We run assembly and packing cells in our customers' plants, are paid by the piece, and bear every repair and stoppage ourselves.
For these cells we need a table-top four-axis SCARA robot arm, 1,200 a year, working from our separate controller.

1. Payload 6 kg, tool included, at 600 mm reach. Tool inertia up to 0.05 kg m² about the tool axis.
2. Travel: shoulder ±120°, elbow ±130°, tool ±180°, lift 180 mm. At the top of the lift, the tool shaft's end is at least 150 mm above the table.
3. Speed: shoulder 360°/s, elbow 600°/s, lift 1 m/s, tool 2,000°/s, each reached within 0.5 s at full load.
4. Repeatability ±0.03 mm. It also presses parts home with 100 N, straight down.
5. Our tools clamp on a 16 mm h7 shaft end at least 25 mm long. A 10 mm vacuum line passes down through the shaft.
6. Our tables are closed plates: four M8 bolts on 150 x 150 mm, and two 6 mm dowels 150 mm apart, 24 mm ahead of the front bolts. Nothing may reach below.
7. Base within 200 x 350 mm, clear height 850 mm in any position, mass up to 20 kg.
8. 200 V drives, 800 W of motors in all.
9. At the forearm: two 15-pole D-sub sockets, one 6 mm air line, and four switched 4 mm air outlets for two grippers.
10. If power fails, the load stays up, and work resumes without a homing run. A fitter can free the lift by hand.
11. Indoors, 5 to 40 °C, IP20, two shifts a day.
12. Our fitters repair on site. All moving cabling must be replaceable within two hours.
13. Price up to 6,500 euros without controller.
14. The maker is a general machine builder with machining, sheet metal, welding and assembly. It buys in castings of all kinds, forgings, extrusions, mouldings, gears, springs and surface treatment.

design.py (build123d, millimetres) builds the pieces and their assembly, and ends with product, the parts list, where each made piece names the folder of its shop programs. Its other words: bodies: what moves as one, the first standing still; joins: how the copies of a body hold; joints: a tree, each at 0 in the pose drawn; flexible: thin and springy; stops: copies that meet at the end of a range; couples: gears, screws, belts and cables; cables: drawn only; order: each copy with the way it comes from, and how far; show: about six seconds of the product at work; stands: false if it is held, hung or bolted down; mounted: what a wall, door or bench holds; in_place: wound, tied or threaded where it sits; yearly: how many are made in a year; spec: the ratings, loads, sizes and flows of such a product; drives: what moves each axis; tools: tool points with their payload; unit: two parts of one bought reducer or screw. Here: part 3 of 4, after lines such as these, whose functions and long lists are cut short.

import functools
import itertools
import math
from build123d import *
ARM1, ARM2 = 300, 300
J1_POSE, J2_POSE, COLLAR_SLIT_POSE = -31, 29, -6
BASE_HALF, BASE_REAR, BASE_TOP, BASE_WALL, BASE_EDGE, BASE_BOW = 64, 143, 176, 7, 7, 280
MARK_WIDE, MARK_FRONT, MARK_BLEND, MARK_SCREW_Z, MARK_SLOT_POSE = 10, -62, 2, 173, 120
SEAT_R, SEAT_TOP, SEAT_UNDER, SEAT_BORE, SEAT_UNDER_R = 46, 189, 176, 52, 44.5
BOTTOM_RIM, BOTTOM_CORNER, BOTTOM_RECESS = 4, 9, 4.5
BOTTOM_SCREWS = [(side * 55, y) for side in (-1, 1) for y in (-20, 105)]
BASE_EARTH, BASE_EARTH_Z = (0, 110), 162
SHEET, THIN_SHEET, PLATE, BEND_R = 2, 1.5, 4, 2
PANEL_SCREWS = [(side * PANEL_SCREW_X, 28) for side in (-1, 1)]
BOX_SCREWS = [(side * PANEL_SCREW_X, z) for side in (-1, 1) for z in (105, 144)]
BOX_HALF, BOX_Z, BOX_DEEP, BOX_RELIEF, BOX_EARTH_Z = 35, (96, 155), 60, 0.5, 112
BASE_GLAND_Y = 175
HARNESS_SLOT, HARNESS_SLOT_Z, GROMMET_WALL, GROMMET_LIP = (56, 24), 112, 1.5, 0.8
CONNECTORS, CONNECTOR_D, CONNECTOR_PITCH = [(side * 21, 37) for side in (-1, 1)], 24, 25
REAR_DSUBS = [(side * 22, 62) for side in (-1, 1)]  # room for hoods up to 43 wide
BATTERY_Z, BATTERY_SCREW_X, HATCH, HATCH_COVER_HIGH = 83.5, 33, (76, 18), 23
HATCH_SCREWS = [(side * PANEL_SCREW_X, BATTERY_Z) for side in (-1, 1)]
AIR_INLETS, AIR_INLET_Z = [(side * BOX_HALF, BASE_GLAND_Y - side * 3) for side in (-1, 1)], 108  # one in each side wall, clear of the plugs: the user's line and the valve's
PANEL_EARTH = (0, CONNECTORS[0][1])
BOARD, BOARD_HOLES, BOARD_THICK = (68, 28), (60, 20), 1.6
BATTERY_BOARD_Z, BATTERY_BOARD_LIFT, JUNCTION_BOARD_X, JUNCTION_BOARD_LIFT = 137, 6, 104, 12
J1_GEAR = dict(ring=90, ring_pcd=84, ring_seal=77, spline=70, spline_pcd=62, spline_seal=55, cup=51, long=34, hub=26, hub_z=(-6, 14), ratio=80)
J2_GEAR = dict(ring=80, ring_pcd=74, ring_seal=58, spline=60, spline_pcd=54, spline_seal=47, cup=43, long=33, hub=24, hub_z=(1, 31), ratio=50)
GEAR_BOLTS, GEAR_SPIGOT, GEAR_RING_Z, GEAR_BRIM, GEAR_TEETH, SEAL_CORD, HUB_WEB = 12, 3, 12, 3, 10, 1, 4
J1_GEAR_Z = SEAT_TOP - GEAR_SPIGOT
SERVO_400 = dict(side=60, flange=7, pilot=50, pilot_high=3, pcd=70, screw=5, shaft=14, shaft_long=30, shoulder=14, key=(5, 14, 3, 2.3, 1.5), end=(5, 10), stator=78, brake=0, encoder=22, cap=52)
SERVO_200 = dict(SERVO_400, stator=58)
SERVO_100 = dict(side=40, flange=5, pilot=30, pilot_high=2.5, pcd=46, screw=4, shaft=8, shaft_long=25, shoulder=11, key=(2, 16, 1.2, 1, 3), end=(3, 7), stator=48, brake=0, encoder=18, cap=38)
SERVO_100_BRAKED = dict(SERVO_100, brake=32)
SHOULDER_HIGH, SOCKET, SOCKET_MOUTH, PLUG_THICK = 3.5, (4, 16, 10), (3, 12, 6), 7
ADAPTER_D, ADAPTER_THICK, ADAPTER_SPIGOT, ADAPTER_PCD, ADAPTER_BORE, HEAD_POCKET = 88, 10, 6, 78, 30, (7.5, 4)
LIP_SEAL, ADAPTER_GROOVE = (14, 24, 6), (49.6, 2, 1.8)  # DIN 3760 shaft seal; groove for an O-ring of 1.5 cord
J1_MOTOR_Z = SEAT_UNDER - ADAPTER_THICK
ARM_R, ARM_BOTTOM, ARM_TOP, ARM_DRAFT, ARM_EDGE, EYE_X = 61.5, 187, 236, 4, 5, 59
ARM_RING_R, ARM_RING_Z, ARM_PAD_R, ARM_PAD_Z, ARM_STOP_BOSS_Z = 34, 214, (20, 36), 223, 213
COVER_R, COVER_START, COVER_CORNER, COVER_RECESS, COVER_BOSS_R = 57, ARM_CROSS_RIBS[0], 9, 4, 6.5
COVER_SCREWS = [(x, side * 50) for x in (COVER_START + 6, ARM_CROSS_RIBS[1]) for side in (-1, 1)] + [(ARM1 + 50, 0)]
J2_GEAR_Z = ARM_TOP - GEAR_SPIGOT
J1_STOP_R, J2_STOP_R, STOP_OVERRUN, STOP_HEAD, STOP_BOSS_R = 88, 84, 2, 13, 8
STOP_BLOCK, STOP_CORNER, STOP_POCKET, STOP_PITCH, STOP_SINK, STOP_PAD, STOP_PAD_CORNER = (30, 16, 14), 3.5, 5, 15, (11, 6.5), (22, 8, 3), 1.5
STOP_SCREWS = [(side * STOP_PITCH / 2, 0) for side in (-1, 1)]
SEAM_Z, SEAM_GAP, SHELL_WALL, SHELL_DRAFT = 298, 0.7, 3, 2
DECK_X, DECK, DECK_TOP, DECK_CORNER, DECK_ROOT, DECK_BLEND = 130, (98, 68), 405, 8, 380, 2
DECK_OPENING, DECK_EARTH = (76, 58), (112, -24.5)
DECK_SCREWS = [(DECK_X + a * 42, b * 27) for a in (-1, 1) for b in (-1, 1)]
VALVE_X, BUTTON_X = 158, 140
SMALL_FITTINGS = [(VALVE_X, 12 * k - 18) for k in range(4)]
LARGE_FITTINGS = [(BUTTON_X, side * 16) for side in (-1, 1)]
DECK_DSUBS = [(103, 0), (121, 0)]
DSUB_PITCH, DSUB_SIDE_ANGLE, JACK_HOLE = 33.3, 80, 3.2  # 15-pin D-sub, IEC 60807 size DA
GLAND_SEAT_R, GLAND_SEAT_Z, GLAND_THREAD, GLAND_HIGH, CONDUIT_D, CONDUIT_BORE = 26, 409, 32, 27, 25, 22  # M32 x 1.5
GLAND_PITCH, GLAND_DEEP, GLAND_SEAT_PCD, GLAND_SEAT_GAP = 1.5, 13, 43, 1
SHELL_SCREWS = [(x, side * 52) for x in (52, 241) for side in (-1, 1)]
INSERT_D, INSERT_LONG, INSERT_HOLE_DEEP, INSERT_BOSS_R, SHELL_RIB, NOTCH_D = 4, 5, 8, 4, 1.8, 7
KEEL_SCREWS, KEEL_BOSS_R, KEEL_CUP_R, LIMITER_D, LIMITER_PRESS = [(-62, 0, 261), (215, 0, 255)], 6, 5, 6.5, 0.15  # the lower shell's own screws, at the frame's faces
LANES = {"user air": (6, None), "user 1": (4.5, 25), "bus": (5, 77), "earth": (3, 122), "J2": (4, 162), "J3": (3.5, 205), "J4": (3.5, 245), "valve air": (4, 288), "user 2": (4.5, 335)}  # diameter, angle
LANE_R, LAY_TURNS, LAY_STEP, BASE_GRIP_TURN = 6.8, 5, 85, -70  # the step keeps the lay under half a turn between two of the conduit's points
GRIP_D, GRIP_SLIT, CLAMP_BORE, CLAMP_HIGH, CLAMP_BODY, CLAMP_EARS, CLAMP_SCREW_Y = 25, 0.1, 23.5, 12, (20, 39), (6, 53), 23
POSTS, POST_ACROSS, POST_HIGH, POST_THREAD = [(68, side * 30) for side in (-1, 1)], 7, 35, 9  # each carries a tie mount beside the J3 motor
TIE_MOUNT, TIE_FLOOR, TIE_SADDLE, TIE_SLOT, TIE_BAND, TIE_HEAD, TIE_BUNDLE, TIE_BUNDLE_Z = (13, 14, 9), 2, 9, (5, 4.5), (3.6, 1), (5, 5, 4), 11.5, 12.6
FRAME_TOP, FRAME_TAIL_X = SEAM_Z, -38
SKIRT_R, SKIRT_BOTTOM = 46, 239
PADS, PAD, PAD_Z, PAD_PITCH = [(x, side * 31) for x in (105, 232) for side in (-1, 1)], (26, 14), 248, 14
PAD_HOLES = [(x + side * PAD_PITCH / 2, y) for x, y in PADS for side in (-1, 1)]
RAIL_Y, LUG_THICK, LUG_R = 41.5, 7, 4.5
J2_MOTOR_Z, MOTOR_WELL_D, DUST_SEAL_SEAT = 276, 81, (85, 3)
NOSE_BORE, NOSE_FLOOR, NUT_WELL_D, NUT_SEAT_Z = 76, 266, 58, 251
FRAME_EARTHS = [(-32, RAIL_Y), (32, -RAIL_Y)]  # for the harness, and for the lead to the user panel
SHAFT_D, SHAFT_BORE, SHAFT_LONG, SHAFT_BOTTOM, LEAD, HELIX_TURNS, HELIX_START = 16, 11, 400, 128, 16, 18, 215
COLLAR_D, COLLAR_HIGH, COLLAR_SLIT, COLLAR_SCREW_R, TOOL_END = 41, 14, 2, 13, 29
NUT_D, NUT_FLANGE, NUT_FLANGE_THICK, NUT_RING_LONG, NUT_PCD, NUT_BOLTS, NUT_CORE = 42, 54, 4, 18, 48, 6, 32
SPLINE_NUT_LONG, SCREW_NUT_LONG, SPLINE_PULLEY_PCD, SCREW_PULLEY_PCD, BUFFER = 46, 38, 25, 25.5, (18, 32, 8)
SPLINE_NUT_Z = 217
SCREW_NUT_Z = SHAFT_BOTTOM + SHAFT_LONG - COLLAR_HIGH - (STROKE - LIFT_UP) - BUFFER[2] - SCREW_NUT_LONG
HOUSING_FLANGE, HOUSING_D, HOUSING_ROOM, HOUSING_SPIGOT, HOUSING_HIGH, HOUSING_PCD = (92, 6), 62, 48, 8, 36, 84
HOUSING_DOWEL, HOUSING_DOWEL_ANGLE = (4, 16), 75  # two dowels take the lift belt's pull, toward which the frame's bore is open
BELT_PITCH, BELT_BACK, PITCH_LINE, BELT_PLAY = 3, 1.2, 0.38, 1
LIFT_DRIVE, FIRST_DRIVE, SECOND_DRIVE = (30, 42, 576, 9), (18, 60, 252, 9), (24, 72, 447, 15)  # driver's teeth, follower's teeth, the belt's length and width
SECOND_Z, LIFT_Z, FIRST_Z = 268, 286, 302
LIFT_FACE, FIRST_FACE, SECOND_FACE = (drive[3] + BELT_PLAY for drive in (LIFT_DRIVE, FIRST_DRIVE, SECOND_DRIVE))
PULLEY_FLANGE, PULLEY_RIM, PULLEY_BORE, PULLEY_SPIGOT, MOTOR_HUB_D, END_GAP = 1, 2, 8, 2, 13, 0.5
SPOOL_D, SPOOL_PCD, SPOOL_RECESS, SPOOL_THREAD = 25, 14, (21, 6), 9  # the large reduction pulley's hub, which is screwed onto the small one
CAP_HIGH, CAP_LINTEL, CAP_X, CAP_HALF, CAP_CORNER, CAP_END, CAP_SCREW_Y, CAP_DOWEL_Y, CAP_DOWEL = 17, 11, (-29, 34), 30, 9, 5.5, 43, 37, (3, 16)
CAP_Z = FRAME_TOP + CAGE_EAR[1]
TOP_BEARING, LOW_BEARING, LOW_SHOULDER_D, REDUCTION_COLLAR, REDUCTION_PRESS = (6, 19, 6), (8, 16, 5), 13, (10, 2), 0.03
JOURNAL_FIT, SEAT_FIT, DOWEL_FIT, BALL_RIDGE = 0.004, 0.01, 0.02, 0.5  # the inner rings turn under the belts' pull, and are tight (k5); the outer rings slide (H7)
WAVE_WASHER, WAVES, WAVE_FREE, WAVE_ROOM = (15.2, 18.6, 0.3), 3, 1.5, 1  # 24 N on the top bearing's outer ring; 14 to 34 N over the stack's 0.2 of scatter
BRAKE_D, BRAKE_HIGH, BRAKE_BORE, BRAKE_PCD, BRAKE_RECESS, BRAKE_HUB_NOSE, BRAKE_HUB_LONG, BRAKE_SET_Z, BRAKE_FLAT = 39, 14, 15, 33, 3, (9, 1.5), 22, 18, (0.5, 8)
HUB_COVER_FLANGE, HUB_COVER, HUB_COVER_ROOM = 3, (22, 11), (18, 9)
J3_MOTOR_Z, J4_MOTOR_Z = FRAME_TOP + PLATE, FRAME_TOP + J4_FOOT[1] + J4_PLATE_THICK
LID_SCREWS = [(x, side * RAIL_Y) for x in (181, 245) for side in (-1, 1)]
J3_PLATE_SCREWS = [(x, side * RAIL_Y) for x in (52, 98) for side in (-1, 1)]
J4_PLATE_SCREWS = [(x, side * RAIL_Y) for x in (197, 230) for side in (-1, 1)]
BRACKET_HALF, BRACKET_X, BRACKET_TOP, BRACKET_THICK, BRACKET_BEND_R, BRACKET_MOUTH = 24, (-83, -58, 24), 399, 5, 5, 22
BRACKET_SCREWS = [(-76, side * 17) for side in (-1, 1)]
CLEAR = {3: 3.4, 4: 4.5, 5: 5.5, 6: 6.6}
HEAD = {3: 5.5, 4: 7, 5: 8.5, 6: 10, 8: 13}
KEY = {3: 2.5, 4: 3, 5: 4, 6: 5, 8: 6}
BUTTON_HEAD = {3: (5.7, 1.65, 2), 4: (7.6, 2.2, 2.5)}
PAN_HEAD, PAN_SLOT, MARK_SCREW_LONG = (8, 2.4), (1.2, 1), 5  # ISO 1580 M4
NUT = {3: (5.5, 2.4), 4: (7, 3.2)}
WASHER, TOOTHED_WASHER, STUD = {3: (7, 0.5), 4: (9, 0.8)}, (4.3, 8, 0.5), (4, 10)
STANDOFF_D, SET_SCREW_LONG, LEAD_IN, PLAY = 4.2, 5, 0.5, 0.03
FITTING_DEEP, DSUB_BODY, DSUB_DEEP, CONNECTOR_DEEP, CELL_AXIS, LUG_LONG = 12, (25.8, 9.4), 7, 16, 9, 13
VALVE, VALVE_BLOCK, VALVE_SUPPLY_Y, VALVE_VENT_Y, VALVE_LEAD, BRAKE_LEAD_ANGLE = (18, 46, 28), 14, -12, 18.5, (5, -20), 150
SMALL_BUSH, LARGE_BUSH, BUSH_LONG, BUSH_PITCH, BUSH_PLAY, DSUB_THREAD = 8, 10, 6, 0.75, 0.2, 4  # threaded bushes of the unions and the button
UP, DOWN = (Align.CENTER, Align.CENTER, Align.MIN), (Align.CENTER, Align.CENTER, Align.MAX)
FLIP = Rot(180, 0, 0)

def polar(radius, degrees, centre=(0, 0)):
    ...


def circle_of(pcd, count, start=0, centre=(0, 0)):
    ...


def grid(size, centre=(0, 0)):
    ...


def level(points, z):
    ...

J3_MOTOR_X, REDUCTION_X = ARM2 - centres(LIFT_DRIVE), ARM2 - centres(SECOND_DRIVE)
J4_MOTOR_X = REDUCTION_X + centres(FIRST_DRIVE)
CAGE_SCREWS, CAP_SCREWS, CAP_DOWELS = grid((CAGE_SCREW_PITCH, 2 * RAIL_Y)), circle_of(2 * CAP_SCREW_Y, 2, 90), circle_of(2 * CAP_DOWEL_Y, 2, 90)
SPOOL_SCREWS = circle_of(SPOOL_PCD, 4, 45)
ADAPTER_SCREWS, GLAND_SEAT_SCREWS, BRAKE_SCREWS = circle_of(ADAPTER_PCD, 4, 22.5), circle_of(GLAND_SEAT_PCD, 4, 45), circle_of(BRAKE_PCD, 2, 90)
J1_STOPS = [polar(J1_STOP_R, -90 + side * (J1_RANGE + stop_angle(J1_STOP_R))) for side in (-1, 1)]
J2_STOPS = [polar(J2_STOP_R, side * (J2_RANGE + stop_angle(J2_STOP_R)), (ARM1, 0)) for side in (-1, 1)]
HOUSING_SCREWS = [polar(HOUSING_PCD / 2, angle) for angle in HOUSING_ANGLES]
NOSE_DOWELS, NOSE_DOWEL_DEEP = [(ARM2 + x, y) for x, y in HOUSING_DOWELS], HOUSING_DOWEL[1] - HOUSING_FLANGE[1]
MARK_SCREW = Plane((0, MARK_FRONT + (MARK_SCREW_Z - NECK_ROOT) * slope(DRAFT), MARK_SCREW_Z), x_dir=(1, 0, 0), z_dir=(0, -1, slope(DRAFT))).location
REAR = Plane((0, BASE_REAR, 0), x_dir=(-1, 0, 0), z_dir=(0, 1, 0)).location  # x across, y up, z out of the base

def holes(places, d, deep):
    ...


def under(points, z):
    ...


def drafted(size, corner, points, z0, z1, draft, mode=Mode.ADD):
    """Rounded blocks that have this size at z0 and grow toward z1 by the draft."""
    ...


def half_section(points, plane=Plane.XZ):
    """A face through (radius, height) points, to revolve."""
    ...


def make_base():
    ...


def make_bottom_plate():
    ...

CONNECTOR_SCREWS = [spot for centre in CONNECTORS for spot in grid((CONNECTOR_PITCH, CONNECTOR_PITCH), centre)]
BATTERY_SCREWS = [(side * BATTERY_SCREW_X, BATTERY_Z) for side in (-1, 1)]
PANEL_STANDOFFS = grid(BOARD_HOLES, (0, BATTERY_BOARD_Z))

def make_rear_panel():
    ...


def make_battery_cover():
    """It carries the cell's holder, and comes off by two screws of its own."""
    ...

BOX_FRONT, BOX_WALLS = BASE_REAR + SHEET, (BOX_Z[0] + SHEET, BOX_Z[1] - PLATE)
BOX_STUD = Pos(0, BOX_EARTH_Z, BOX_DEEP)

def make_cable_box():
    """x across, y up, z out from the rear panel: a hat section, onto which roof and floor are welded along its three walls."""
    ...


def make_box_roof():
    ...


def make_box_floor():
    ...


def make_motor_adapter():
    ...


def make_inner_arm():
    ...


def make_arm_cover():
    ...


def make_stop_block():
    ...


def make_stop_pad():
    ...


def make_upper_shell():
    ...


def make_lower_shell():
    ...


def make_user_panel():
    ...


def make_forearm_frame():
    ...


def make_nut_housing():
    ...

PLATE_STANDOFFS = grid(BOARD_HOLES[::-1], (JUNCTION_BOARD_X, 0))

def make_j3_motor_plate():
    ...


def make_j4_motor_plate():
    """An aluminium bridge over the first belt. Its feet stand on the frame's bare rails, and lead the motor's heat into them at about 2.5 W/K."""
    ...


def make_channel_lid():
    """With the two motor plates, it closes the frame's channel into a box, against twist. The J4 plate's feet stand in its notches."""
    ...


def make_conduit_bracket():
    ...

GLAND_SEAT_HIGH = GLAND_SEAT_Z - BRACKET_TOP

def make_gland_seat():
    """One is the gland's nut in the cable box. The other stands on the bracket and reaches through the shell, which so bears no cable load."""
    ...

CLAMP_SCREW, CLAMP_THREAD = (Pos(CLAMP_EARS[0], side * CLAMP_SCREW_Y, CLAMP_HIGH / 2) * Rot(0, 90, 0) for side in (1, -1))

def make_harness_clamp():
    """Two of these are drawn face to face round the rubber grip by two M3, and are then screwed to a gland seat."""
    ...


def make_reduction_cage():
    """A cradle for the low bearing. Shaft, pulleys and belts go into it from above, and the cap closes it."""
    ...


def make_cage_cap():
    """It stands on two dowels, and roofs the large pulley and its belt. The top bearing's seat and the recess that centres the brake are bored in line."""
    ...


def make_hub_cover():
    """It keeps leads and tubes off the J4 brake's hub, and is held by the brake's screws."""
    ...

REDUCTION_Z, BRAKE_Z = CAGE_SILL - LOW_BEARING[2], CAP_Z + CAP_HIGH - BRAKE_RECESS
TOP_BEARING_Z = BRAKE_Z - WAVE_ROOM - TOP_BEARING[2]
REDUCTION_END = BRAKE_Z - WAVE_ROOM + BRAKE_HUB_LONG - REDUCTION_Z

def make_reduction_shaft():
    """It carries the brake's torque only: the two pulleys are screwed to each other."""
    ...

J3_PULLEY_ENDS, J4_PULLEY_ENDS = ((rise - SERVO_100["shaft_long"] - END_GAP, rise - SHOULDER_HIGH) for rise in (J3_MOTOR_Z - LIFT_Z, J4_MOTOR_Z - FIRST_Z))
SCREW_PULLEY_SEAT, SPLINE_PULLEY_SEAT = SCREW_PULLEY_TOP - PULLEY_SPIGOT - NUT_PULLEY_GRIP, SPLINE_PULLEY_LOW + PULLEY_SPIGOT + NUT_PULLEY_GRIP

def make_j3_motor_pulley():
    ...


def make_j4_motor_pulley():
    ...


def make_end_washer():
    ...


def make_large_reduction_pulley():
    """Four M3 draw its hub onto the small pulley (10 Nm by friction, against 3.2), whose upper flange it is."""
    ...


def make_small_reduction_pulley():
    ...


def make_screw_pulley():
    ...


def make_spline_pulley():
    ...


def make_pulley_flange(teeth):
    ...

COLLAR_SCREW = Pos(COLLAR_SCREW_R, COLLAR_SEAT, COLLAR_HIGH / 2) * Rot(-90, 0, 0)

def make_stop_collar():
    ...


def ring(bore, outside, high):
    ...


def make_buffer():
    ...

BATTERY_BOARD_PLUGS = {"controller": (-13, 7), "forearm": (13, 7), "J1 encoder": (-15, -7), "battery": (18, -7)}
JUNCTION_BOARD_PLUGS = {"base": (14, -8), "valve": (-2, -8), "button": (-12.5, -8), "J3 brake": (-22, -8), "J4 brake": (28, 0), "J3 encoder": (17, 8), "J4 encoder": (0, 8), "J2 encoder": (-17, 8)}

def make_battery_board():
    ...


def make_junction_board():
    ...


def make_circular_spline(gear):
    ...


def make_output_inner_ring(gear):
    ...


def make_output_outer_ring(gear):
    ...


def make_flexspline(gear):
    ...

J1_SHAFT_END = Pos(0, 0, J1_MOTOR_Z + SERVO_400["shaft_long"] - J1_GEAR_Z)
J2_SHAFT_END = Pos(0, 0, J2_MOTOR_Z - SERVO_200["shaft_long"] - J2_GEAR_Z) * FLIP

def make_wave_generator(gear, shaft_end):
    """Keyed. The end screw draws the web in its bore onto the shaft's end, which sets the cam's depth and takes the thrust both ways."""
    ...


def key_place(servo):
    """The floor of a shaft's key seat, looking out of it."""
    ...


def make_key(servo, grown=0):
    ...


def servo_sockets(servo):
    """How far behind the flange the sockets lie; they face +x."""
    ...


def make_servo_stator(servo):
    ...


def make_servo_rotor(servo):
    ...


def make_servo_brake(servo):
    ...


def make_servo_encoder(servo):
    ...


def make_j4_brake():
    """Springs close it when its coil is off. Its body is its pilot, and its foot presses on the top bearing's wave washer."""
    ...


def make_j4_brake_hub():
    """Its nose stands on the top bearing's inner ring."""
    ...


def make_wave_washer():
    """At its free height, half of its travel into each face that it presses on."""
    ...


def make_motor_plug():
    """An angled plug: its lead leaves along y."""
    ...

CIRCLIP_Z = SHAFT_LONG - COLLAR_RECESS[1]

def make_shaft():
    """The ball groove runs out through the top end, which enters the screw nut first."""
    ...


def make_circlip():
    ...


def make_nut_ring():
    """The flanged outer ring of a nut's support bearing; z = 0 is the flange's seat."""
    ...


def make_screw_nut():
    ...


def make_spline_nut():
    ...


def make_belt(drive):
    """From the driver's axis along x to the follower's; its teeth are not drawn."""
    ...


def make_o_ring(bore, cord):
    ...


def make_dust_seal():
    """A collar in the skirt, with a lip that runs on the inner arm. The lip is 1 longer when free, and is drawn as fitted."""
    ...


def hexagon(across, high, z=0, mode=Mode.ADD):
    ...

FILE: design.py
def make_gland():
    """A conduit fitting; the conduit swivels in its cap."""
    with BuildPart() as gland:
        hexagon(43, 17, 1)
        revolve(half_section([(0, 0), (GLAND_SEAT_R, 0), (GLAND_SEAT_R, 15), (21, 18), (0, 18)]), mode=Mode.INTERSECT)
        Cylinder(20, GLAND_HIGH, align=UP)
        fillet(gland.edges().group_by(Axis.Z)[-1], 5)
        Cylinder(GLAND_SEAT_R - 1, 1, align=UP)
        Cylinder(GLAND_THREAD / 2, GLAND_DEEP, align=DOWN)
        holes([(0, 0, GLAND_HIGH)], CONDUIT_BORE, GLAND_HIGH + GLAND_DEEP)
        holes([(0, 0, GLAND_HIGH)], CONDUIT_D + 0.4, 18)
    return gland.part


def lane(name):
    angle = LANES[name][1]
    return (0, 0) if angle is None else polar(LANE_R, angle)


def make_cable_grip():
    """A rubber insert with a hole for each cable and tube, at its free size. Each hole is slit, so that it goes round leads that have their plugs on."""
    with BuildPart() as grip:
        with BuildSketch():
            Circle(GRIP_D / 2)
            for name, (cable, angle) in LANES.items():
                with Locations(lane(name)):
                    Circle(cable / 2, mode=Mode.SUBTRACT)
                    Rectangle(GRIP_D / 2, GRIP_SLIT, rotation=LANES["earth"][1] if angle is None else angle, align=(Align.MIN, Align.CENTER), mode=Mode.SUBTRACT)
        extrude(amount=CLAMP_HIGH / 2, both=True)
    return grip.part


def make_slot_grommet():
    with BuildPart() as grommet:
        for grown, z, thick in ((GROMMET_WALL, -GROMMET_LIP, GROMMET_LIP), (0, 0, SHEET), (GROMMET_WALL, SHEET, GROMMET_LIP)):
            with BuildSketch(Plane.XY.offset(z)):
                SlotOverall(*(size + 2 * grown for size in HARNESS_SLOT))
                SlotOverall(*(size - 2 * GROMMET_WALL for size in HARNESS_SLOT), mode=Mode.SUBTRACT)
            extrude(amount=thick)
    return grommet.part


def make_lock_nut(d, across, high):
    with BuildPart() as nut:
        hexagon(across, high)
        holes([(0, 0, high)], d, high)
    return nut.part


def make_air_fitting(tube, bush):
    """A push-in union for a panel."""
    with BuildPart() as fitting:
        hexagon(tube + 5.5, 3.5)
        Cylinder(tube / 2 + 2.5, 5.5, align=UP)
        Cylinder(bush / 2, BUSH_LONG, align=DOWN)
        Cylinder(tube / 2 + 1.4, FITTING_DEEP, align=DOWN)
        holes([(0, 0, 5.5)], tube, FITTING_DEEP + 5.5)
    return fitting.part


def make_dsub():
    """It lies behind its panel; the jack posts screw into its flange."""
    ears = [(side * DSUB_PITCH / 2, 0, 0) for side in (-1, 1)]
    with BuildPart() as dsub:
        drafted((39, 12.4), 1, [(0, 0)], 0, -1, 0)
        drafted(DSUB_BODY, 2, [(0, 0)], 0, -DSUB_DEEP, 0)
        with Locations(*ears):
            Cylinder(2.6, DSUB_THREAD, align=DOWN)
        with BuildSketch() as shell:
            Trapezoid(25.4, 8, DSUB_SIDE_ANGLE)
            fillet(shell.vertices(), 2)
        extrude(amount=6)
        holes(ears, 3, DSUB_THREAD)
        holes([(2.74 * (k - (count - 1) / 2), y, 6) for count, y in ((8, -1.4), (7, 1.4)) for k in range(count)], 1.1, 4)
    return dsub.part


def make_jack_post():
    with BuildPart() as post:
        hexagon(4.8, 4)
        Cylinder(1.5, SHEET + DSUB_THREAD, align=DOWN)
        holes([(0, 0, 4)], 2.4, 3.5)
    return post.part


def make_push_button():
    with BuildPart() as button:
        hexagon(10, 1.8)
        revolve(half_section([(0, 6), (2.5, 6), (2.5, 3), (SMALL_BUSH / 2, 3), (SMALL_BUSH / 2, -BUSH_LONG), (3.4, -BUSH_LONG), (3.4, -14), (0, -14)]))
        with Locations(*level(grid((3, 3)), -14)):
            Box(0.6, 1.5, 5, align=DOWN)
    return button.part


def make_connector():
    with BuildPart() as connector:
        drafted((32, 32), 3, [(0, 0)], 0, 2.5, 0)
        Cylinder(CONNECTOR_D / 2, 16, align=UP)
        Cylinder(CONNECTOR_D / 2, CONNECTOR_DEEP, align=DOWN)
        holes([(0, 0, 16)], CONNECTOR_D - 3, 11)
        with Locations((0, CONNECTOR_D / 2 - 1.5, 5)):
            Box(2, 2, 11, align=UP)
        holes(level(grid((CONNECTOR_PITCH, CONNECTOR_PITCH)), 2.5), CLEAR[3], 2.5)
    return connector.part

def make_valve():
    """It hangs under the user panel, which cools it, and the four small unions screw through the panel into its outlets, where their coated threads seal. Supply and vent are underneath."""
    long, wide, high = VALVE
    outlets = [(0, y, 0) for _, y in SMALL_FITTINGS]
    with BuildPart() as valve:
        drafted((long, wide), 2, [(0, 0)], 0, -VALVE_BLOCK, 0)
        drafted((long - 2, wide / 2 - 1), 1, [(0, side * wide / 4) for side in (-1, 1)], -VALVE_BLOCK, -high, 0)
        holes(outlets, SMALL_BUSH, BUSH_LONG)
        holes(outlets, SMALL_BUSH - 1, FITTING_DEEP)
        holes(under([(0, VALVE_SUPPLY_Y)], -high), LANES["valve air"][0], 6)
        holes(under([(0, VALVE_VENT_Y)], -high), 6, 6)
    return valve.part


def make_battery_holder():
    with BuildPart() as holder:
        drafted((2 * BATTERY_SCREW_X + 8, 12), 2, [(0, 0)], 0, 2, 0)
        drafted((56, 17), 1, [(0, 0)], 0, 13, 0)
        with Locations((0, 0, CELL_AXIS + 0.15)):  # IEC 60086 AA: 14.5 x 50.5 at most
            Cylinder(7.3, 52, rotation=(0, 90, 0), mode=Mode.SUBTRACT)
            Box(52, 14.6, 10, align=UP, mode=Mode.SUBTRACT)
        with Locations(*((side * 25.65, 0, CELL_AXIS) for side in (-1, 1))):
            Cylinder(2, 1, rotation=(0, 90, 0))
        holes([(x, 0, 2) for x, _ in BATTERY_SCREWS], CLEAR[3], 2)
    return holder.part


def make_cell():
    with BuildPart() as cell:
        Cylinder(7.15, 49.1, align=UP)
        chamfer(cell.edges().filter_by(GeomType.CIRCLE), 0.4)
        Cylinder(2.55, 50.3, align=UP)
    return cell.part


def make_ring_lug():
    with BuildPart() as lug:
        Cylinder(4, 1, align=UP)
        Box(LUG_LONG, 4, 1, align=(Align.MIN, Align.CENTER, Align.MIN))
        with Locations((LUG_LONG, 0, 0)):
            Box(6, 4, 4, align=(Align.MAX, Align.CENTER, Align.MIN))
        holes([(0, 0, 1)], 4.3, 1)
    return lug.part


def make_tie_mount():
    long, wide, high = TIE_MOUNT
    with BuildPart() as mount:
        drafted((long, wide), 1, [(0, 0)], 0, high, 0)
        with Locations((0, 0, TIE_FLOOR)):
            Box(long, TIE_SADDLE, high - TIE_FLOOR, align=UP, mode=Mode.SUBTRACT)
            Box(TIE_SLOT[0], wide, TIE_SLOT[1], align=UP, mode=Mode.SUBTRACT)
        holes([(0, 0, TIE_FLOOR)], CLEAR[4], TIE_FLOOR)
    return mount.part


def make_cable_tie():
    """Drawn tight through a tie mount's slot and over the lines that lie in its saddle."""
    (wide, thick), half, top = TIE_BAND, TIE_MOUNT[1] / 2, TIE_MOUNT[2]
    slot, (y, z) = TIE_FLOOR + TIE_SLOT[1], polar(TIE_BUNDLE / 2, 15, (0, TIE_BUNDLE_Z))
    with BuildSketch() as inside:
        with BuildLine():
            Polyline((-y, z), (-half, top), (-half, slot), (half, slot), (half, top), (y, z))
            ThreePointArc((y, z), (0, TIE_BUNDLE_Z + TIE_BUNDLE / 2), (-y, z))
        make_face()
    with BuildPart() as tie:
        with BuildSketch(Plane.YZ):
            add(offset(inside.sketch, thick, mode=Mode.PRIVATE))
            add(inside.sketch, mode=Mode.SUBTRACT)
        extrude(amount=wide / 2, both=True)
        with Locations((0, 0, TIE_BUNDLE_Z + TIE_BUNDLE / 2)):
            Box(*TIE_HEAD, align=UP)
    return tie.part


# Standard parts

def shank(d, long):
    tip = min(0.12 * d, 0.6)
    revolve(half_section([(0, 0), (d / 2, 0), (d / 2, tip - long), (d / 2 - tip, -long), (0, -long)]))


@functools.cache
def cap_screw(d, long):
    with BuildPart() as screw:
        Cylinder(HEAD[d] / 2, d, align=UP)
        chamfer(screw.edges().group_by(Axis.Z)[-1], 0.09 * d)
        hexagon(KEY[d], 0.55 * d, 0.45 * d, Mode.SUBTRACT)
        shank(d, long)
    return screw.part


@functools.cache
def button_screw(d, long):
    head, high, key = BUTTON_HEAD[d]
    with BuildPart() as screw:
        with BuildSketch(Plane.XZ):
            with BuildLine():
                Polyline((0.4 * d + 0.3, high), (0, high), (0, 0), (head / 2, 0), (head / 2, 0.15 * high))
                RadiusArc((head / 2, 0.15 * high), (0.4 * d + 0.3, high), -d)
            make_face()
        revolve()
        hexagon(key, 0.6 * high, 0.4 * high, Mode.SUBTRACT)
        shank(d, long)
    return screw.part


def make_mark_screw():
    (head, high), (wide, deep) = PAN_HEAD, PAN_SLOT
    with BuildPart() as screw:
        Cylinder(head / 2, high, align=UP)
        fillet(screw.edges().group_by(Axis.Z)[-1], high / 2)
        with Locations((0, 0, high)):
            Box(head, wide, deep, align=DOWN, mode=Mode.SUBTRACT)
        shank(4, MARK_SCREW_LONG)
    return screw.part


@functools.cache
def washer_screw(d, long):
    """A cap screw with a captive washer; its origin is under the washer."""
    outside, thick = WASHER[d]
    with BuildPart() as screw:
        add(Pos(0, 0, thick) * cap_screw(d, long))
        Cylinder(outside / 2, thick, align=UP)
    return screw.part


def make_post():
    """A hexagon spacer with a stud below and a tapped hole above."""
    with BuildPart() as post:
        hexagon(POST_ACROSS, POST_HIGH)
        shank(4, POST_THREAD + 1)
        holes([(0, 0, POST_HIGH)], 4, POST_THREAD)
    return post.part


def make_stud():
    """A self-clinching stud, flush with the far face of its sheet."""
    with BuildPart() as stud:
        Cylinder(STUD[0] / 2, STUD[1], align=UP)
        chamfer(stud.edges().group_by(Axis.Z)[-1], 0.45)
    return stud.part


def make_dowel(d, long):
    with BuildPart() as dowel:
        Cylinder(d / 2, long, align=UP)
        chamfer(dowel.edges().filter_by(GeomType.CIRCLE), d / 10)
    return dowel.part


@functools.cache
def set_screw():
    with BuildPart() as screw:
        shank(4, SET_SCREW_LONG)
        hexagon(2, 1.95, -1.95, Mode.SUBTRACT)
    return screw.part


@functools.cache
def hex_nut(d):
    across, high = NUT[d]
    r, edge = across / math.sqrt(3) + 0.01, 0.062 * across
    with BuildPart() as nut:
        hexagon(across, high)
        revolve(half_section([(d / 2, 0), (across / 2, 0), (r, edge), (r, high - edge), (across / 2, high), (d / 2, high)]), mode=Mode.INTERSECT)
    return nut.part


def make_insert():
    with BuildPart() as insert:
        Cylinder(INSERT_D / 2, INSERT_LONG, align=DOWN)
        holes([(0, 0, 0)], 3, INSERT_LONG)
    return insert.part


def bearing_rings(bore, outside, wide):
    r, rings = (bore + 0.32 * (outside - bore)) / 2, []
    for face_r, track_r in ((bore / 2, r), (outside / 2, r + PLAY)):
        with BuildPart() as part:
            revolve(half_section([(face_r, 0), (track_r, 0), (track_r, wide / 2 - BALL_RIDGE), (track_r + BALL_RIDGE, wide / 2), (track_r, wide / 2 + BALL_RIDGE), (track_r, wide), (face_r, wide)]))
        rings.append(part.part)
    return rings



ARM = Rot(0, 0, J1_POSE - 90)
ELBOW = ARM * Pos(ARM1, 0)
FORE = ELBOW * Rot(0, 0, J2_POSE)
QUILL = FORE * Pos(ARM2, 0)
CAGE = FORE * Pos(REDUCTION_X, 0)
J1_UNIT, J2_UNIT = Pos(0, 0, J1_GEAR_Z), Pos(0, 0, J2_GEAR_Z)
J1_MOTOR = Pos(0, 0, J1_MOTOR_Z) * Rot(0, 0, 90)
J2_MOTOR = FORE * Pos(0, 0, J2_MOTOR_Z) * Rot(0, 180, 0)
J3_MOTOR = FORE * Pos(J3_MOTOR_X, 0, J3_MOTOR_Z) * FLIP
J4_MOTOR = FORE * Pos(J4_MOTOR_X, 0, J4_MOTOR_Z) * Rot(0, 180, 0)
J1_WAVE, J2_WAVE = J1_UNIT * Rot(0, 0, 90), FORE * J2_UNIT * Rot(0, 0, 180)
J3_PULLEY, J4_PULLEY = FORE * Pos(J3_MOTOR_X, 0, LIFT_Z), FORE * Pos(J4_MOTOR_X, 0, FIRST_Z) * Rot(0, 0, 180)
LARGE_PULLEY, SMALL_PULLEY = CAGE * Pos(0, 0, FIRST_Z), CAGE * Pos(0, 0, SECOND_Z)
SCREW_PULLEY, SPLINE_PULLEY = QUILL * Pos(0, 0, LIFT_Z), QUILL * Pos(0, 0, SECOND_Z)
END_WASHERS = [pulley * Pos(0, 0, low) * FLIP for pulley, (low, _) in ((J3_PULLEY, J3_PULLEY_ENDS), (J4_PULLEY, J4_PULLEY_ENDS))]
SCREW_NUT, SPLINE_NUT = QUILL * Pos(0, 0, FRAME_TOP + HOUSING_HIGH), QUILL * Pos(0, 0, NUT_SEAT_Z)
COLLARS = [QUILL * Pos(0, 0, SHAFT_BOTTOM + TOOL_END + COLLAR_HIGH) * Rot(0, 0, COLLAR_SLIT_POSE) * FLIP, QUILL * Pos(0, 0, SHAFT_BOTTOM + SHAFT_LONG - COLLAR_HIGH) * Rot(0, 0, 200)]
STOP_BLOCKS = [ARM * Pos(J1_STOP_R, 0, ARM_BOTTOM + STOP_POCKET) * FLIP, FORE * Pos(J2_STOP_R, 0, PAD_Z + STOP_POCKET) * FLIP]
STOP_PADS = [block * Pos(0, side * (STOP_BLOCK[1] / 2 - PLAY), (STOP_POCKET + STOP_BLOCK[2]) / 2) * Rot(-90 * side, 0, 0) for block in STOP_BLOCKS for side in (-1, 1)]
KEEL_SEATS = [FORE * Pos(x, y, z - SHELL_WALL) for x, y, z in KEEL_SCREWS]
TIE_MOUNTS = [FORE * Pos(*PAD_HOLES[3], PAD_Z) * FLIP, *(FORE * Pos(x, y, J3_MOTOR_Z + POST_HIGH) for x, y in POSTS)]
PANEL_OUT, PANEL_IN = REAR * Pos(0, 0, SHEET), Plane((0, BASE_REAR, 0), x_dir=(1, 0, 0), z_dir=(0, -1, 0)).location
DECK_FACE = FORE * Pos(0, 0, DECK_TOP + SHEET)
BATTERY_BOARD, BATTERY = PANEL_IN * Pos(0, BATTERY_BOARD_Z, BATTERY_BOARD_LIFT), PANEL_IN * Pos(0, BATTERY_Z, -SHEET)
INLETS = [Pos(x, y, AIR_INLET_Z) * Rot(0, math.copysign(90, x), 0) for x, y in AIR_INLETS]
JUNCTION_BOARD = FORE * Pos(JUNCTION_BOARD_X, 0, J3_MOTOR_Z + JUNCTION_BOARD_LIFT) * Rot(0, 0, 90)
VALVE_PLACE = FORE * Pos(VALVE_X, 0, DECK_TOP)
HARNESS_WAY = math.degrees(math.atan2(ELBOW.position.Y - BASE_GLAND_Y, ELBOW.position.X))
GLANDS = [place * Rot(0, 0, HARNESS_WAY + 90) for place in (Pos(0, BASE_GLAND_Y, BOX_Z[1]), Pos(ELBOW.position.X, ELBOW.position.Y, GLAND_SEAT_Z))]
GLAND_SEATS = [Pos(0, BASE_GLAND_Y, BOX_WALLS[1] - GLAND_SEAT_HIGH), FORE * Pos(0, 0, BRACKET_TOP)]
CLAMPS = [place * Pos(0, 0, -CLAMP_HIGH - under_seat) for place, under_seat in zip(GLAND_SEATS, (0, BRACKET_THICK))]
CLAMP_HALVES = [clamp * Rot(0, 0, turn) for clamp in CLAMPS for turn in (0, 180)]
GRIPS = [clamp * Pos(0, 0, CLAMP_HIGH / 2) * turn for clamp, turn in zip(CLAMPS, (Rot(0, 0, BASE_GRIP_TURN) * FLIP, Location()))]
EARTH_STUDS = [PANEL_IN * Pos(*PANEL_EARTH, -SHEET) * Rot(0, 0, 90), PANEL_OUT * BOX_STUD * FLIP, DECK_FACE * Pos(*DECK_EARTH) * FLIP]
EARTH_SEATS = [*(stud * Pos(0, 0, SHEET) for stud in EARTH_STUDS), *(FORE * Pos(x, y, FRAME_TOP) * Rot(0, 0, 180 * (x > 0)) for x, y in FRAME_EARTHS), Pos(*BASE_EARTH, BASE_EARTH_Z) * FLIP]
EARTH_LUGS = [place * Pos(0, 0, TOOTHED_WASHER[2]) for place in EARTH_SEATS]
PANEL_LUG, BOX_LUG, DECK_LUG, HARNESS_LUG, FRAME_LUG, BASE_LUG = EARTH_LUGS
DSUBS = [*(REAR * Pos(x, z) for x, z in REAR_DSUBS), *(DECK_FACE * Pos(x, y, -SHEET) * Rot(0, 0, 90) for x, y in DECK_DSUBS)]
REDUCTION_SHAFT = CAGE * Pos(0, 0, REDUCTION_Z) * Rot(0, 0, 135)
BRAKE, BRAKE_HUB = CAGE * Pos(0, 0, BRAKE_Z), REDUCTION_SHAFT * Pos(0, 0, REDUCTION_END - BRAKE_HUB_LONG)
BRAKE_TOP = BRAKE * Pos(0, 0, BRAKE_HIGH)
SERVOS = {"J1": (J1_MOTOR, SERVO_400), "J2": (J2_MOTOR, SERVO_200), "J3": (J3_MOTOR, SERVO_100_BRAKED), "J4": (J4_MOTOR, SERVO_100)}
PLUGS = {f"{axis} {which}": place * Pos(servo["side"] / 2 + SOCKET[0], 0, z) for axis, (place, servo) in SERVOS.items() for which, z in servo_sockets(servo).items() if which != "brake" or servo["brake"]}


def at(frame, points, z, flip=False):
    return [frame * Pos(x, y, z) * (FLIP if flip else Location()) for x, y in points]


def flange_screws(axis):
    place, servo = SERVOS[axis]
    return at(place, circle_of(servo["pcd"], 4, 45), -servo["flange"], flip=True)


def belt_place(x, z, turn=0):
    return FORE * Pos(x, 0, z + BELT_PLAY / 2) * Rot(0, 0, turn)


def flanges(pulley, face=None):
    """A pulley's lower flange and, if its face's width is given, its upper one."""
    return [pulley * Pos(0, 0, z) for z in (-PULLEY_FLANGE, face) if z]


def copies(places, piece):
    return [place * piece for place in places]


if __name__ == "__main__":
    top_inner, top_outer = bearing_rings(*TOP_BEARING)
    low_inner, low_outer = bearing_rings(*LOW_BEARING)
    top_seat, low_seat = CAGE * Pos(0, 0, TOP_BEARING_Z), CAGE * Pos(0, 0, REDUCTION_Z)
    squeezed = SEAL_CORD * 0.39
    assembly = Compound(children=[
        Location() * make_base(),  # Base-1
        MARK_SCREW * Rot(0, 0, MARK_SLOT_POSE) * make_mark_screw(),  # Mark screw-1
        Pos(0, 0, BOTTOM_RECESS - SHEET) * make_bottom_plate(),  # Bottom plate-1
        *copies(under(BOTTOM_SCREWS, BOTTOM_RECESS - SHEET), button_screw(4, 8)),  # Bottom screw
        *copies(at(Location(), J1_STOPS, BASE_TOP) + at(ARM, J2_STOPS, ARM_TOP), cap_screw(8, 12)),  # Stop screw
        REAR * make_rear_panel(),  # Rear panel-1
        PANEL_OUT * make_cable_box(),  # Cable box-1
        Pos(0, BOX_FRONT, BOX_WALLS[1]) * make_box_roof(),  # Box roof-1
        Pos(0, BOX_FRONT, BOX_Z[0]) * make_box_floor(),  # Box floor-1
        PANEL_OUT * make_battery_cover(),  # Battery cover-1
        *copies(at(PANEL_OUT, HATCH_SCREWS, SHEET), button_screw(4, 10)),  # Hatch screw
        *copies(at(PANEL_OUT, PANEL_SCREWS, 0) + at(PANEL_OUT, BOX_SCREWS, SHEET), button_screw(4, 10)),  # Panel screw
        PANEL_OUT * Pos(*CONNECTORS[0]) * make_connector(),  # Power connector-1
        PANEL_OUT * Pos(*CONNECTORS[1]) * make_connector(),  # Signal connector-1
        *copies(at(PANEL_OUT, CONNECTOR_SCREWS, 2.5), button_screw(3, 8)),  # Connector screw
        *copies(at(PANEL_IN, CONNECTOR_SCREWS, 0) + at(PANEL_IN, BATTERY_SCREWS, 2 - SHEET), hex_nut(3)),  # Panel nut
        REAR * Pos(0, HARNESS_SLOT_Z) * make_slot_grommet(),  # Slot grommet-1
        *copies(DSUBS, make_dsub()),  # User socket
        *copies([place * Pos(side * DSUB_PITCH / 2, 0, SHEET) for place in DSUBS for side in (-1, 1)], make_jack_post()),  # Jack post
        *copies(INLETS[:1] + at(DECK_FACE, LARGE_FITTINGS, 0), make_air_fitting(6, LARGE_BUSH)),  # Large air fitting
        *copies([INLETS[0] * Pos(0, 0, -SHEET) * FLIP] + at(DECK_FACE, LARGE_FITTINGS, -SHEET, flip=True), make_lock_nut(LARGE_BUSH, 12, 3)),  # Large lock nut
        *copies(GLANDS, make_gland()),  # Conduit gland
        *copies(GLAND_SEATS, make_gland_seat()),  # Gland seat
        *copies(GRIPS, make_cable_grip()),  # Cable grip
        *copies(CLAMP_HALVES, make_harness_clamp()),  # Harness clamp
        *copies([half * CLAMP_SCREW for half in CLAMP_HALVES], cap_screw(3, 12)),  # Clamp screw
        *copies(at(CLAMPS[0], GLAND_SEAT_SCREWS, 0, flip=True), button_screw(4, 20)),  # Box seat screw
        *copies(at(PANEL_IN, PANEL_STANDOFFS, -SHEET), ring(3, STANDOFF_D, SHEET + BATTERY_BOARD_LIFT)),  # Panel standoff
        BATTERY_BOARD * make_battery_board(),  # Battery board-1
        *copies(at(BATTERY_BOARD, grid(BOARD_HOLES), BOARD_THICK) + at(JUNCTION_BOARD, grid(BOARD_HOLES), BOARD_THICK), button_screw(3, 8)),  # Board screw
        BATTERY * make_battery_holder(),  # Battery holder-1
        BATTERY * Pos(-25.15, 0, CELL_AXIS) * Rot(0, 90, 0) * make_cell(),  # Battery-1
        *copies(at(PANEL_OUT, BATTERY_SCREWS, SHEET), button_screw(3, 8)),  # Holder screw
        *copies(EARTH_LUGS, make_ring_lug()),  # Earth lug
        *copies(EARTH_SEATS, ring(*TOOTHED_WASHER)),  # Toothed washer
        *copies(EARTH_STUDS, make_stud()),  # Earth stud
        *copies([lug * Pos(0, 0, 1) for lug in EARTH_LUGS[3:]], button_screw(4, 8)),  # Earth screw
        *copies([lug * Pos(0, 0, 1) for lug in EARTH_LUGS[:3]], hex_nut(4)),  # Earth nut
        J1_MOTOR * make_motor_adapter(),  # Motor adapter-1
        J1_MOTOR * Pos(0, 0, SERVO_400["pilot_high"] + 0.5) * ring(*LIP_SEAL),  # Shaft seal-1
        J1_MOTOR * Pos(0, 0, ADAPTER_THICK + ADAPTER_GROOVE[2] + ADAPTER_GROOVE[1] / 2) * make_o_ring(49.5, 1.5),  # Adapter O-ring-1
        *copies(under(ADAPTER_SCREWS, J1_MOTOR_Z), cap_screw(4, 20)),  # Adapter screw
        J1_MOTOR * make_servo_stator(SERVO_400),  # J1 motor-1
        J1_MOTOR * make_servo_rotor(SERVO_400),  # J1 rotor-1
        J1_MOTOR * make_servo_encoder(SERVO_400),  # J1 encoder-1
        *copies(flange_screws("J1") + flange_screws("J2"), cap_screw(5, 16)),  # Large motor screw
        J1_UNIT * make_circular_spline(J1_GEAR),  # J1 circular spline-1
        J1_UNIT * make_output_inner_ring(J1_GEAR),  # J1 bearing inner ring-1
        ARM * J1_UNIT * make_output_outer_ring(J1_GEAR),  # J1 bearing outer ring-1
        ARM * J1_UNIT * make_flexspline(J1_GEAR),  # J1 flexspline-1
        J1_WAVE * make_wave_generator(J1_GEAR, J1_SHAFT_END),  # J1 wave generator-1
        J1_UNIT * Pos(0, 0, squeezed) * make_o_ring(J1_GEAR["spline_seal"] - SEAL_CORD, SEAL_CORD),  # J1 lower O-ring-1
        J1_UNIT * Pos(0, 0, J1_GEAR["long"] - squeezed) * make_o_ring(J1_GEAR["ring_seal"] - SEAL_CORD, SEAL_CORD),  # J1 upper O-ring-1
        *copies(under(circle_of(J1_GEAR["spline_pcd"], GEAR_BOLTS), SEAT_UNDER), washer_screw(3, 16)),  # J1 spline screw
        *copies(at(ARM * J1_UNIT, circle_of(J1_GEAR["ring_pcd"], GEAR_BOLTS), GEAR_RING_Z, flip=True), cap_screw(3, 30)),  # J1 ring screw
        ARM * make_inner_arm(),  # Inner arm-1
        ARM * Pos(0, 0, ARM_BOTTOM + COVER_RECESS - THIN_SHEET) * make_arm_cover(),  # Arm cover-1
        *copies(at(ARM, COVER_SCREWS, ARM_BOTTOM + COVER_RECESS - THIN_SHEET, flip=True), button_screw(4, 8)),  # Cover screw
        *copies(STOP_BLOCKS, make_stop_block()),  # Stop block
        *copies([screw for block in STOP_BLOCKS for screw in at(block, STOP_SCREWS, STOP_BLOCK[2] - STOP_SINK[1])], cap_screw(6, 20)),  # Block screw
        *copies(STOP_PADS, make_stop_pad()),  # Stop pad
        ELBOW * J2_UNIT * make_circular_spline(J2_GEAR),  # J2 circular spline-1
        ELBOW * J2_UNIT * make_output_inner_ring(J2_GEAR),  # J2 bearing inner ring-1
        FORE * J2_UNIT * make_output_outer_ring(J2_GEAR),  # J2 bearing outer ring-1
        FORE * J2_UNIT * make_flexspline(J2_GEAR),  # J2 flexspline-1
        J2_WAVE * make_wave_generator(J2_GEAR, J2_SHAFT_END),  # J2 wave generator-1
        ELBOW * J2_UNIT * Pos(0, 0, squeezed) * make_o_ring(J2_GEAR["spline_seal"] - SEAL_CORD, SEAL_CORD),  # J2 lower O-ring-1
        ELBOW * J2_UNIT * Pos(0, 0, J2_GEAR["long"] - squeezed) * make_o_ring(J2_GEAR["ring_seal"] - SEAL_CORD, SEAL_CORD),  # J2 upper O-ring-1
        *copies(at(ELBOW, circle_of(J2_GEAR["spline_pcd"], GEAR_BOLTS), ARM_PAD_Z, flip=True), washer_screw(3, 16)),  # J2 spline screw
        *copies(at(FORE * J2_UNIT, circle_of(J2_GEAR["ring_pcd"], GEAR_BOLTS), GEAR_RING_Z, flip=True), cap_screw(3, 30)),  # J2 ring screw
        FORE * Pos(0, 0, SKIRT_BOTTOM) * make_dust_seal(),  # Dust seal-1
        FORE * make_forearm_frame(),  # Forearm frame-1
        J2_MOTOR * make_servo_stator(SERVO_200),  # J2 motor-1
        J2_MOTOR * make_servo_rotor(SERVO_200),  # J2 rotor-1
        J2_MOTOR * make_servo_encoder(SERVO_200),  # J2 encoder-1
        FORE * Pos(0, 0, FRAME_TOP) * make_j3_motor_plate(),  # J3 motor plate-1
        *copies(at(FORE, J3_PLATE_SCREWS, J3_MOTOR_Z), washer_screw(4, 12)),  # Plate screw
        J3_MOTOR * make_servo_stator(SERVO_100_BRAKED),  # J3 motor-1
        J3_MOTOR * make_servo_rotor(SERVO_100_BRAKED),  # J3 rotor-1
        J3_MOTOR * make_servo_brake(SERVO_100_BRAKED),  # J3 brake-1
        J3_MOTOR * make_servo_encoder(SERVO_100_BRAKED),  # J3 encoder-1
        J3_PULLEY * make_j3_motor_pulley(),  # J3 motor pulley-1
        belt_place(J3_MOTOR_X, LIFT_Z) * make_belt(LIFT_DRIVE),  # J3 belt-1
        FORE * Pos(0, 0, FRAME_TOP) * make_channel_lid(),  # Channel lid-1
        *copies(at(FORE, LID_SCREWS, FRAME_TOP + SHEET), cap_screw(4, 10)),  # Lid screw
        FORE * make_j4_motor_plate(),  # J4 motor plate-1
        *copies(at(FORE, J4_PLATE_SCREWS, J4_MOTOR_Z), washer_screw(4, 30)),  # J4 plate screw
        J4_MOTOR * make_servo_stator(SERVO_100),  # J4 motor-1
        J4_MOTOR * make_servo_rotor(SERVO_100),  # J4 rotor-1
        J4_MOTOR * make_servo_encoder(SERVO_100),  # J4 encoder-1
        *copies(flange_screws("J3"), cap_screw(4, 10)),  # Small motor screw
        *copies(flange_screws("J4"), cap_screw(4, 12)),  # J4 motor screw
        *copies(PLUGS.values(), make_motor_plug()),  # Motor plug
        J4_PULLEY * make_j4_motor_pulley(),  # J4 motor pulley-1
        belt_place(J4_MOTOR_X, FIRST_Z, 180) * make_belt(FIRST_DRIVE),  # J4 first belt-1
        CAGE * make_reduction_cage(),  # Reduction cage-1
        *copies(at(CAGE, CAGE_SCREWS, CAP_Z), washer_screw(4, 20)),  # Cage screw
        *copies(at(CAGE, CAP_DOWELS, FRAME_TOP), make_dowel(*CAP_DOWEL)),  # Cap dowel
        CAGE * Pos(0, 0, CAP_Z) * make_cage_cap(),  # Cage cap-1
        *copies(at(CAGE, CAP_SCREWS, CAP_Z + CAP_HIGH), cap_screw(4, 25)),  # Cap screw
        top_seat * top_inner,  # Top bearing inner ring-1
        top_seat * top_outer,  # Top bearing outer ring-1
        low_seat * low_inner,  # Low bearing inner ring-1
        low_seat * low_outer,  # Low bearing outer ring-1

        BRAKE * Pos(0, 0, -WAVE_ROOM) * make_wave_washer(),  # Wave washer-1
        BRAKE * make_j4_brake(),  # J4 brake-1
        BRAKE_HUB * make_j4_brake_hub(),  # J4 brake hub-1
        BRAKE_TOP * make_hub_cover(),  # Hub cover-1
        *copies(at(BRAKE_TOP, BRAKE_SCREWS, HUB_COVER_FLANGE), cap_screw(3, 25)),  # Brake screw
        REDUCTION_SHAFT * make_reduction_shaft(),  # Reduction shaft-1
        LARGE_PULLEY * make_large_reduction_pulley(),  # Large reduction pulley-1
        SMALL_PULLEY * make_small_reduction_pulley(),  # Small reduction pulley-1
        *copies(at(LARGE_PULLEY, SPOOL_SCREWS, FIRST_FACE - SPOOL_RECESS[1]), cap_screw(3, 30)),  # Spool screw
        BRAKE_HUB * Pos(TOP_BEARING[0] / 2 - BRAKE_FLAT[0] + SET_SCREW_LONG, 0, BRAKE_SET_Z) * Rot(0, 90, 0) * set_screw(),  # Set screw-1
        *copies([motor * key_place(SERVO_400) for motor in (J1_MOTOR, J2_MOTOR)], make_key(SERVO_400)),  # Large key
        *copies([motor * key_place(SERVO_100) for motor in (J3_MOTOR, J4_MOTOR)], make_key(SERVO_100)),  # Small key
        *copies([place * Pos(0, 0, HUB_WEB) for place in (J1_WAVE * J1_SHAFT_END, J2_WAVE * J2_SHAFT_END)], cap_screw(5, 12)),  # Large end screw
        *copies(END_WASHERS, make_end_washer()),  # End washer
        *copies([washer * Pos(0, 0, SHEET) for washer in END_WASHERS], cap_screw(3, 8)),  # Small end screw
        *copies(flanges(J3_PULLEY, LIFT_FACE), make_pulley_flange(LIFT_DRIVE[0])),  # J3 motor flange
        *copies(flanges(SCREW_PULLEY, LIFT_FACE), make_pulley_flange(LIFT_DRIVE[1])),  # Screw pulley flange
        *copies(flanges(J4_PULLEY, FIRST_FACE), make_pulley_flange(FIRST_DRIVE[0])),  # J4 motor flange
        *copies(flanges(LARGE_PULLEY), make_pulley_flange(FIRST_DRIVE[1])),  # Large pulley flange
        *copies(flanges(SMALL_PULLEY), make_pulley_flange(SECOND_DRIVE[0])),  # Small pulley flange
        *copies(flanges(SPLINE_PULLEY), make_pulley_flange(SECOND_DRIVE[1])),  # Spline pulley flange
        belt_place(REDUCTION_X, SECOND_Z) * make_belt(SECOND_DRIVE),  # J4 second belt-1
        SPLINE_NUT * make_spline_nut(),  # Spline nut-1
        SCREW_NUT * make_screw_nut(),  # Screw nut-1
        *copies([SPLINE_NUT, SCREW_NUT], make_nut_ring()),  # Nut bearing ring
        *copies([place for nut in (SPLINE_NUT, SCREW_NUT) for place in at(nut, circle_of(NUT_PCD, NUT_BOLTS), NUT_FLANGE_THICK)], cap_screw(3, 10)),  # Nut flange screw
        SPLINE_PULLEY * make_spline_pulley(),  # Spline pulley-1
        SCREW_PULLEY * make_screw_pulley(),  # Screw pulley-1
        *copies(at(SPLINE_PULLEY, circle_of(SPLINE_PULLEY_PCD, 4, 45), SPLINE_PULLEY_SEAT), cap_screw(3, 16)),  # Pulley screw
        *copies(at(SCREW_PULLEY, circle_of(SCREW_PULLEY_PCD, 4, 45), SCREW_PULLEY_SEAT, flip=True), cap_screw(3, 16)),  # Pulley screw
        QUILL * Pos(0, 0, FRAME_TOP) * make_nut_housing(),  # Nut housing-1
        *copies(at(QUILL, HOUSING_SCREWS, FRAME_TOP + HOUSING_FLANGE[1]), cap_screw(4, 16)),  # Housing screw
        *copies(at(FORE, NOSE_DOWELS, FRAME_TOP - NOSE_DOWEL_DEEP), make_dowel(*HOUSING_DOWEL)),  # Housing dowel
        *copies([QUILL * Pos(0, 0, z) for z in (SPLINE_NUT_Z - BUFFER[2], SCREW_NUT_Z + SCREW_NUT_LONG)], make_buffer()),  # Buffer
        QUILL * Pos(0, 0, SHAFT_BOTTOM) * make_shaft(),  # Shaft-1
        *copies(COLLARS, make_stop_collar()),  # Stop collar
        *copies([place * COLLAR_SCREW for place in COLLARS], cap_screw(4, 12)),  # Collar screw
        QUILL * Pos(0, 0, SHAFT_BOTTOM + CIRCLIP_Z) * make_circlip(),  # Circlip-1
        FORE * make_conduit_bracket(),  # Conduit bracket-1
        *copies(at(FORE, BRACKET_SCREWS, FRAME_TOP + BRACKET_THICK), cap_screw(4, 12)),  # Bracket screw
        *copies(at(CLAMPS[1], GLAND_SEAT_SCREWS, 0, flip=True), button_screw(4, 25)),  # Seat screw
        *copies(at(FORE, PLATE_STANDOFFS, FRAME_TOP), ring(3, STANDOFF_D, PLATE + JUNCTION_BOARD_LIFT)),  # Plate standoff
        JUNCTION_BOARD * make_junction_board(),  # Junction board-1
        VALVE_PLACE * make_valve(),  # Air valve-1
        FORE * make_lower_shell(),  # Lower shell-1
        FORE * make_upper_shell(),  # Upper shell-1
        *copies(at(FORE, SHELL_SCREWS, SEAM_Z, flip=True) + at(FORE, DECK_SCREWS, DECK_TOP), make_insert()),  # Insert
        *copies(at(FORE, SHELL_SCREWS, FRAME_TOP - LUG_THICK, flip=True), cap_screw(3, 12)),  # Shell screw
        *copies(KEEL_SEATS, ring(CLEAR[4], LIMITER_D + LIMITER_PRESS, SHELL_WALL)),  # Limiter
        *copies([place * FLIP for place in KEEL_SEATS], button_screw(4, 10)),  # Keel screw
        FORE * Pos(0, 0, DECK_TOP) * make_user_panel(),  # User panel-1
        *copies(at(DECK_FACE, DECK_SCREWS, 0), button_screw(3, 8)),  # Deck screw
        *copies(INLETS[1:] + at(DECK_FACE, SMALL_FITTINGS, 0), make_air_fitting(4, SMALL_BUSH)),  # Small air fitting
        *copies([place * Pos(0, 0, -SHEET) * FLIP for place in (INLETS[1], DECK_FACE * Pos(BUTTON_X, 0))], make_lock_nut(SMALL_BUSH, 10, 3)),  # Small lock nut
        DECK_FACE * Pos(BUTTON_X, 0) * make_push_button(),  # Brake button-1
        *copies(at(FORE, POSTS, J3_MOTOR_Z), make_post()),  # Post
        *copies(TIE_MOUNTS, make_tie_mount()),  # Tie mount
        *copies([mount * Pos(0, 0, TIE_FLOOR) for mount in TIE_MOUNTS], button_screw(4, 8)),  # Mount screw
        *copies(TIE_MOUNTS[1:], make_cable_tie()),  # Cable tie
    ])


# Cables

def spot(frame, point):
    return (frame * Pos(*point)).position


def run(body, frame, corners, d):
    """Points and directions along a cable that turns at these corners of a frame, on bends of a little over three diameters."""
    corners = [c if isinstance(c, Vector) else spot(frame, c) for c in corners]
    ways = [(b - a).normalized() for a, b in zip(corners, corners[1:])]
    points = [(corners[0], ways[0])]
    for corner, before, after in zip(corners[1:], ways, ways[1:]):
        reach = 3.2 * d * math.tan(math.radians(before.get_angle(after)) / 2)
        points += [(corner - before * reach, before), (corner + after * reach, after)]
    points.append((corners[-1], ways[-1]))
    kept = [points[0]] + [b for a, b in zip(points, points[1:]) if (b[0] - a[0]).dot(b[1]) > 1]
    return [[body, list(point), list(way)] for point, way in kept]


def arch(name=None):
    """The conduit's line from gland to gland, or that of a line in it, which winds about the middle from its hole in one grip to its hole in the other."""
    start, end = (gland.position for gland in GLANDS)
    along = Vector(end.X - start.X, end.Y - start.Y)
    side, points = Vector(0, 0, 1).cross(along.normalized()), []
    middles = [Vector(start.X, start.Y, z) + along * share for _, share, z, _ in CONDUIT]
    ways = [along.normalized().rotate(Axis((0, 0, 0), side), -angle) for *_, angle in CONDUIT]
    lengths = [0, *itertools.accumulate(min((b - a).length, LAY_STEP) for a, b in zip(middles, middles[1:]))]
    ends = [spot(grip, lane(name) if name else (0, 0)) - grip.position for grip in GRIPS]
    begin, finish = (math.atan2(hole.dot(side), hole.dot(side.cross(way))) for hole, way in zip(ends, (ways[0], ways[-1])))
    radius, rate = ends[0].length, (LAY_TURNS * math.tau + math.remainder(finish - begin, math.tau)) / lengths[-1]
    for (body, *_), middle, way, length in zip(CONDUIT, middles, ways, lengths):
        out = (side.cross(way) * math.cos(begin + rate * length) + side * math.sin(begin + rate * length)) * radius
        points.append([body, list(middle + out), list((way + way.cross(out) * rate * (0 < length < lengths[-1])).normalized())])
    return points


def lead(d, finish, body, frame, corners):
    return {"d": d, "finish": finish, "through": run(body, frame, corners, d)}


def harness(name, finish, in_base, in_forearm):
    """A cable from the base through the conduit into the forearm. It turns into and out of its lane at the two heights given."""
    d, middle = LANES[name][0], arch(name)
    first, last = Vector(middle[0][1]), Vector(middle[-1][1])
    before = run("base", Location(), [*in_base[:-1], Vector(first.X, first.Y, in_base[-1]), first], d)
    after = run("forearm", FORE, [last, Vector(last.X, last.Y, in_forearm[0]), *in_forearm[1:]], d)
    return {"d": d, "finish": finish, "through": before[:-1] + middle + after[1:]}


def plug(name, out):
    """The last two corners of a lead, which comes along y into its plug."""
    return [spot(PLUGS[name], (PLUG_THICK / 2, y, 0)) for y in (out, math.copysign(SOCKET[1] / 2, out))]


def header(board, plugs, name, out):
    """The last two corners of a lead, which comes down onto a board."""
    return [spot(board, (*plugs[name], z)) for z in (out, BOARD_THICK)]


def battery_header(name, out):
    return header(BATTERY_BOARD, BATTERY_BOARD_PLUGS, name, out)


def junction_header(name, out):
    return header(JUNCTION_BOARD, JUNCTION_BOARD_PLUGS, name, out)


def from_panel(frame, x, z, deep, y):
    """The first two corners of a lead, which leaves a socket of the rear panel into the base."""
    start = spot(frame, (x, z, -deep))
    return [start, Vector(start.X, y, start.Z)]


def to_lug(lug, out):
    """The last two corners of a lead, which comes straight into a ring terminal."""
    return [spot(lug, (LUG_LONG + x, 0, 2)) for x in (out, 0)]
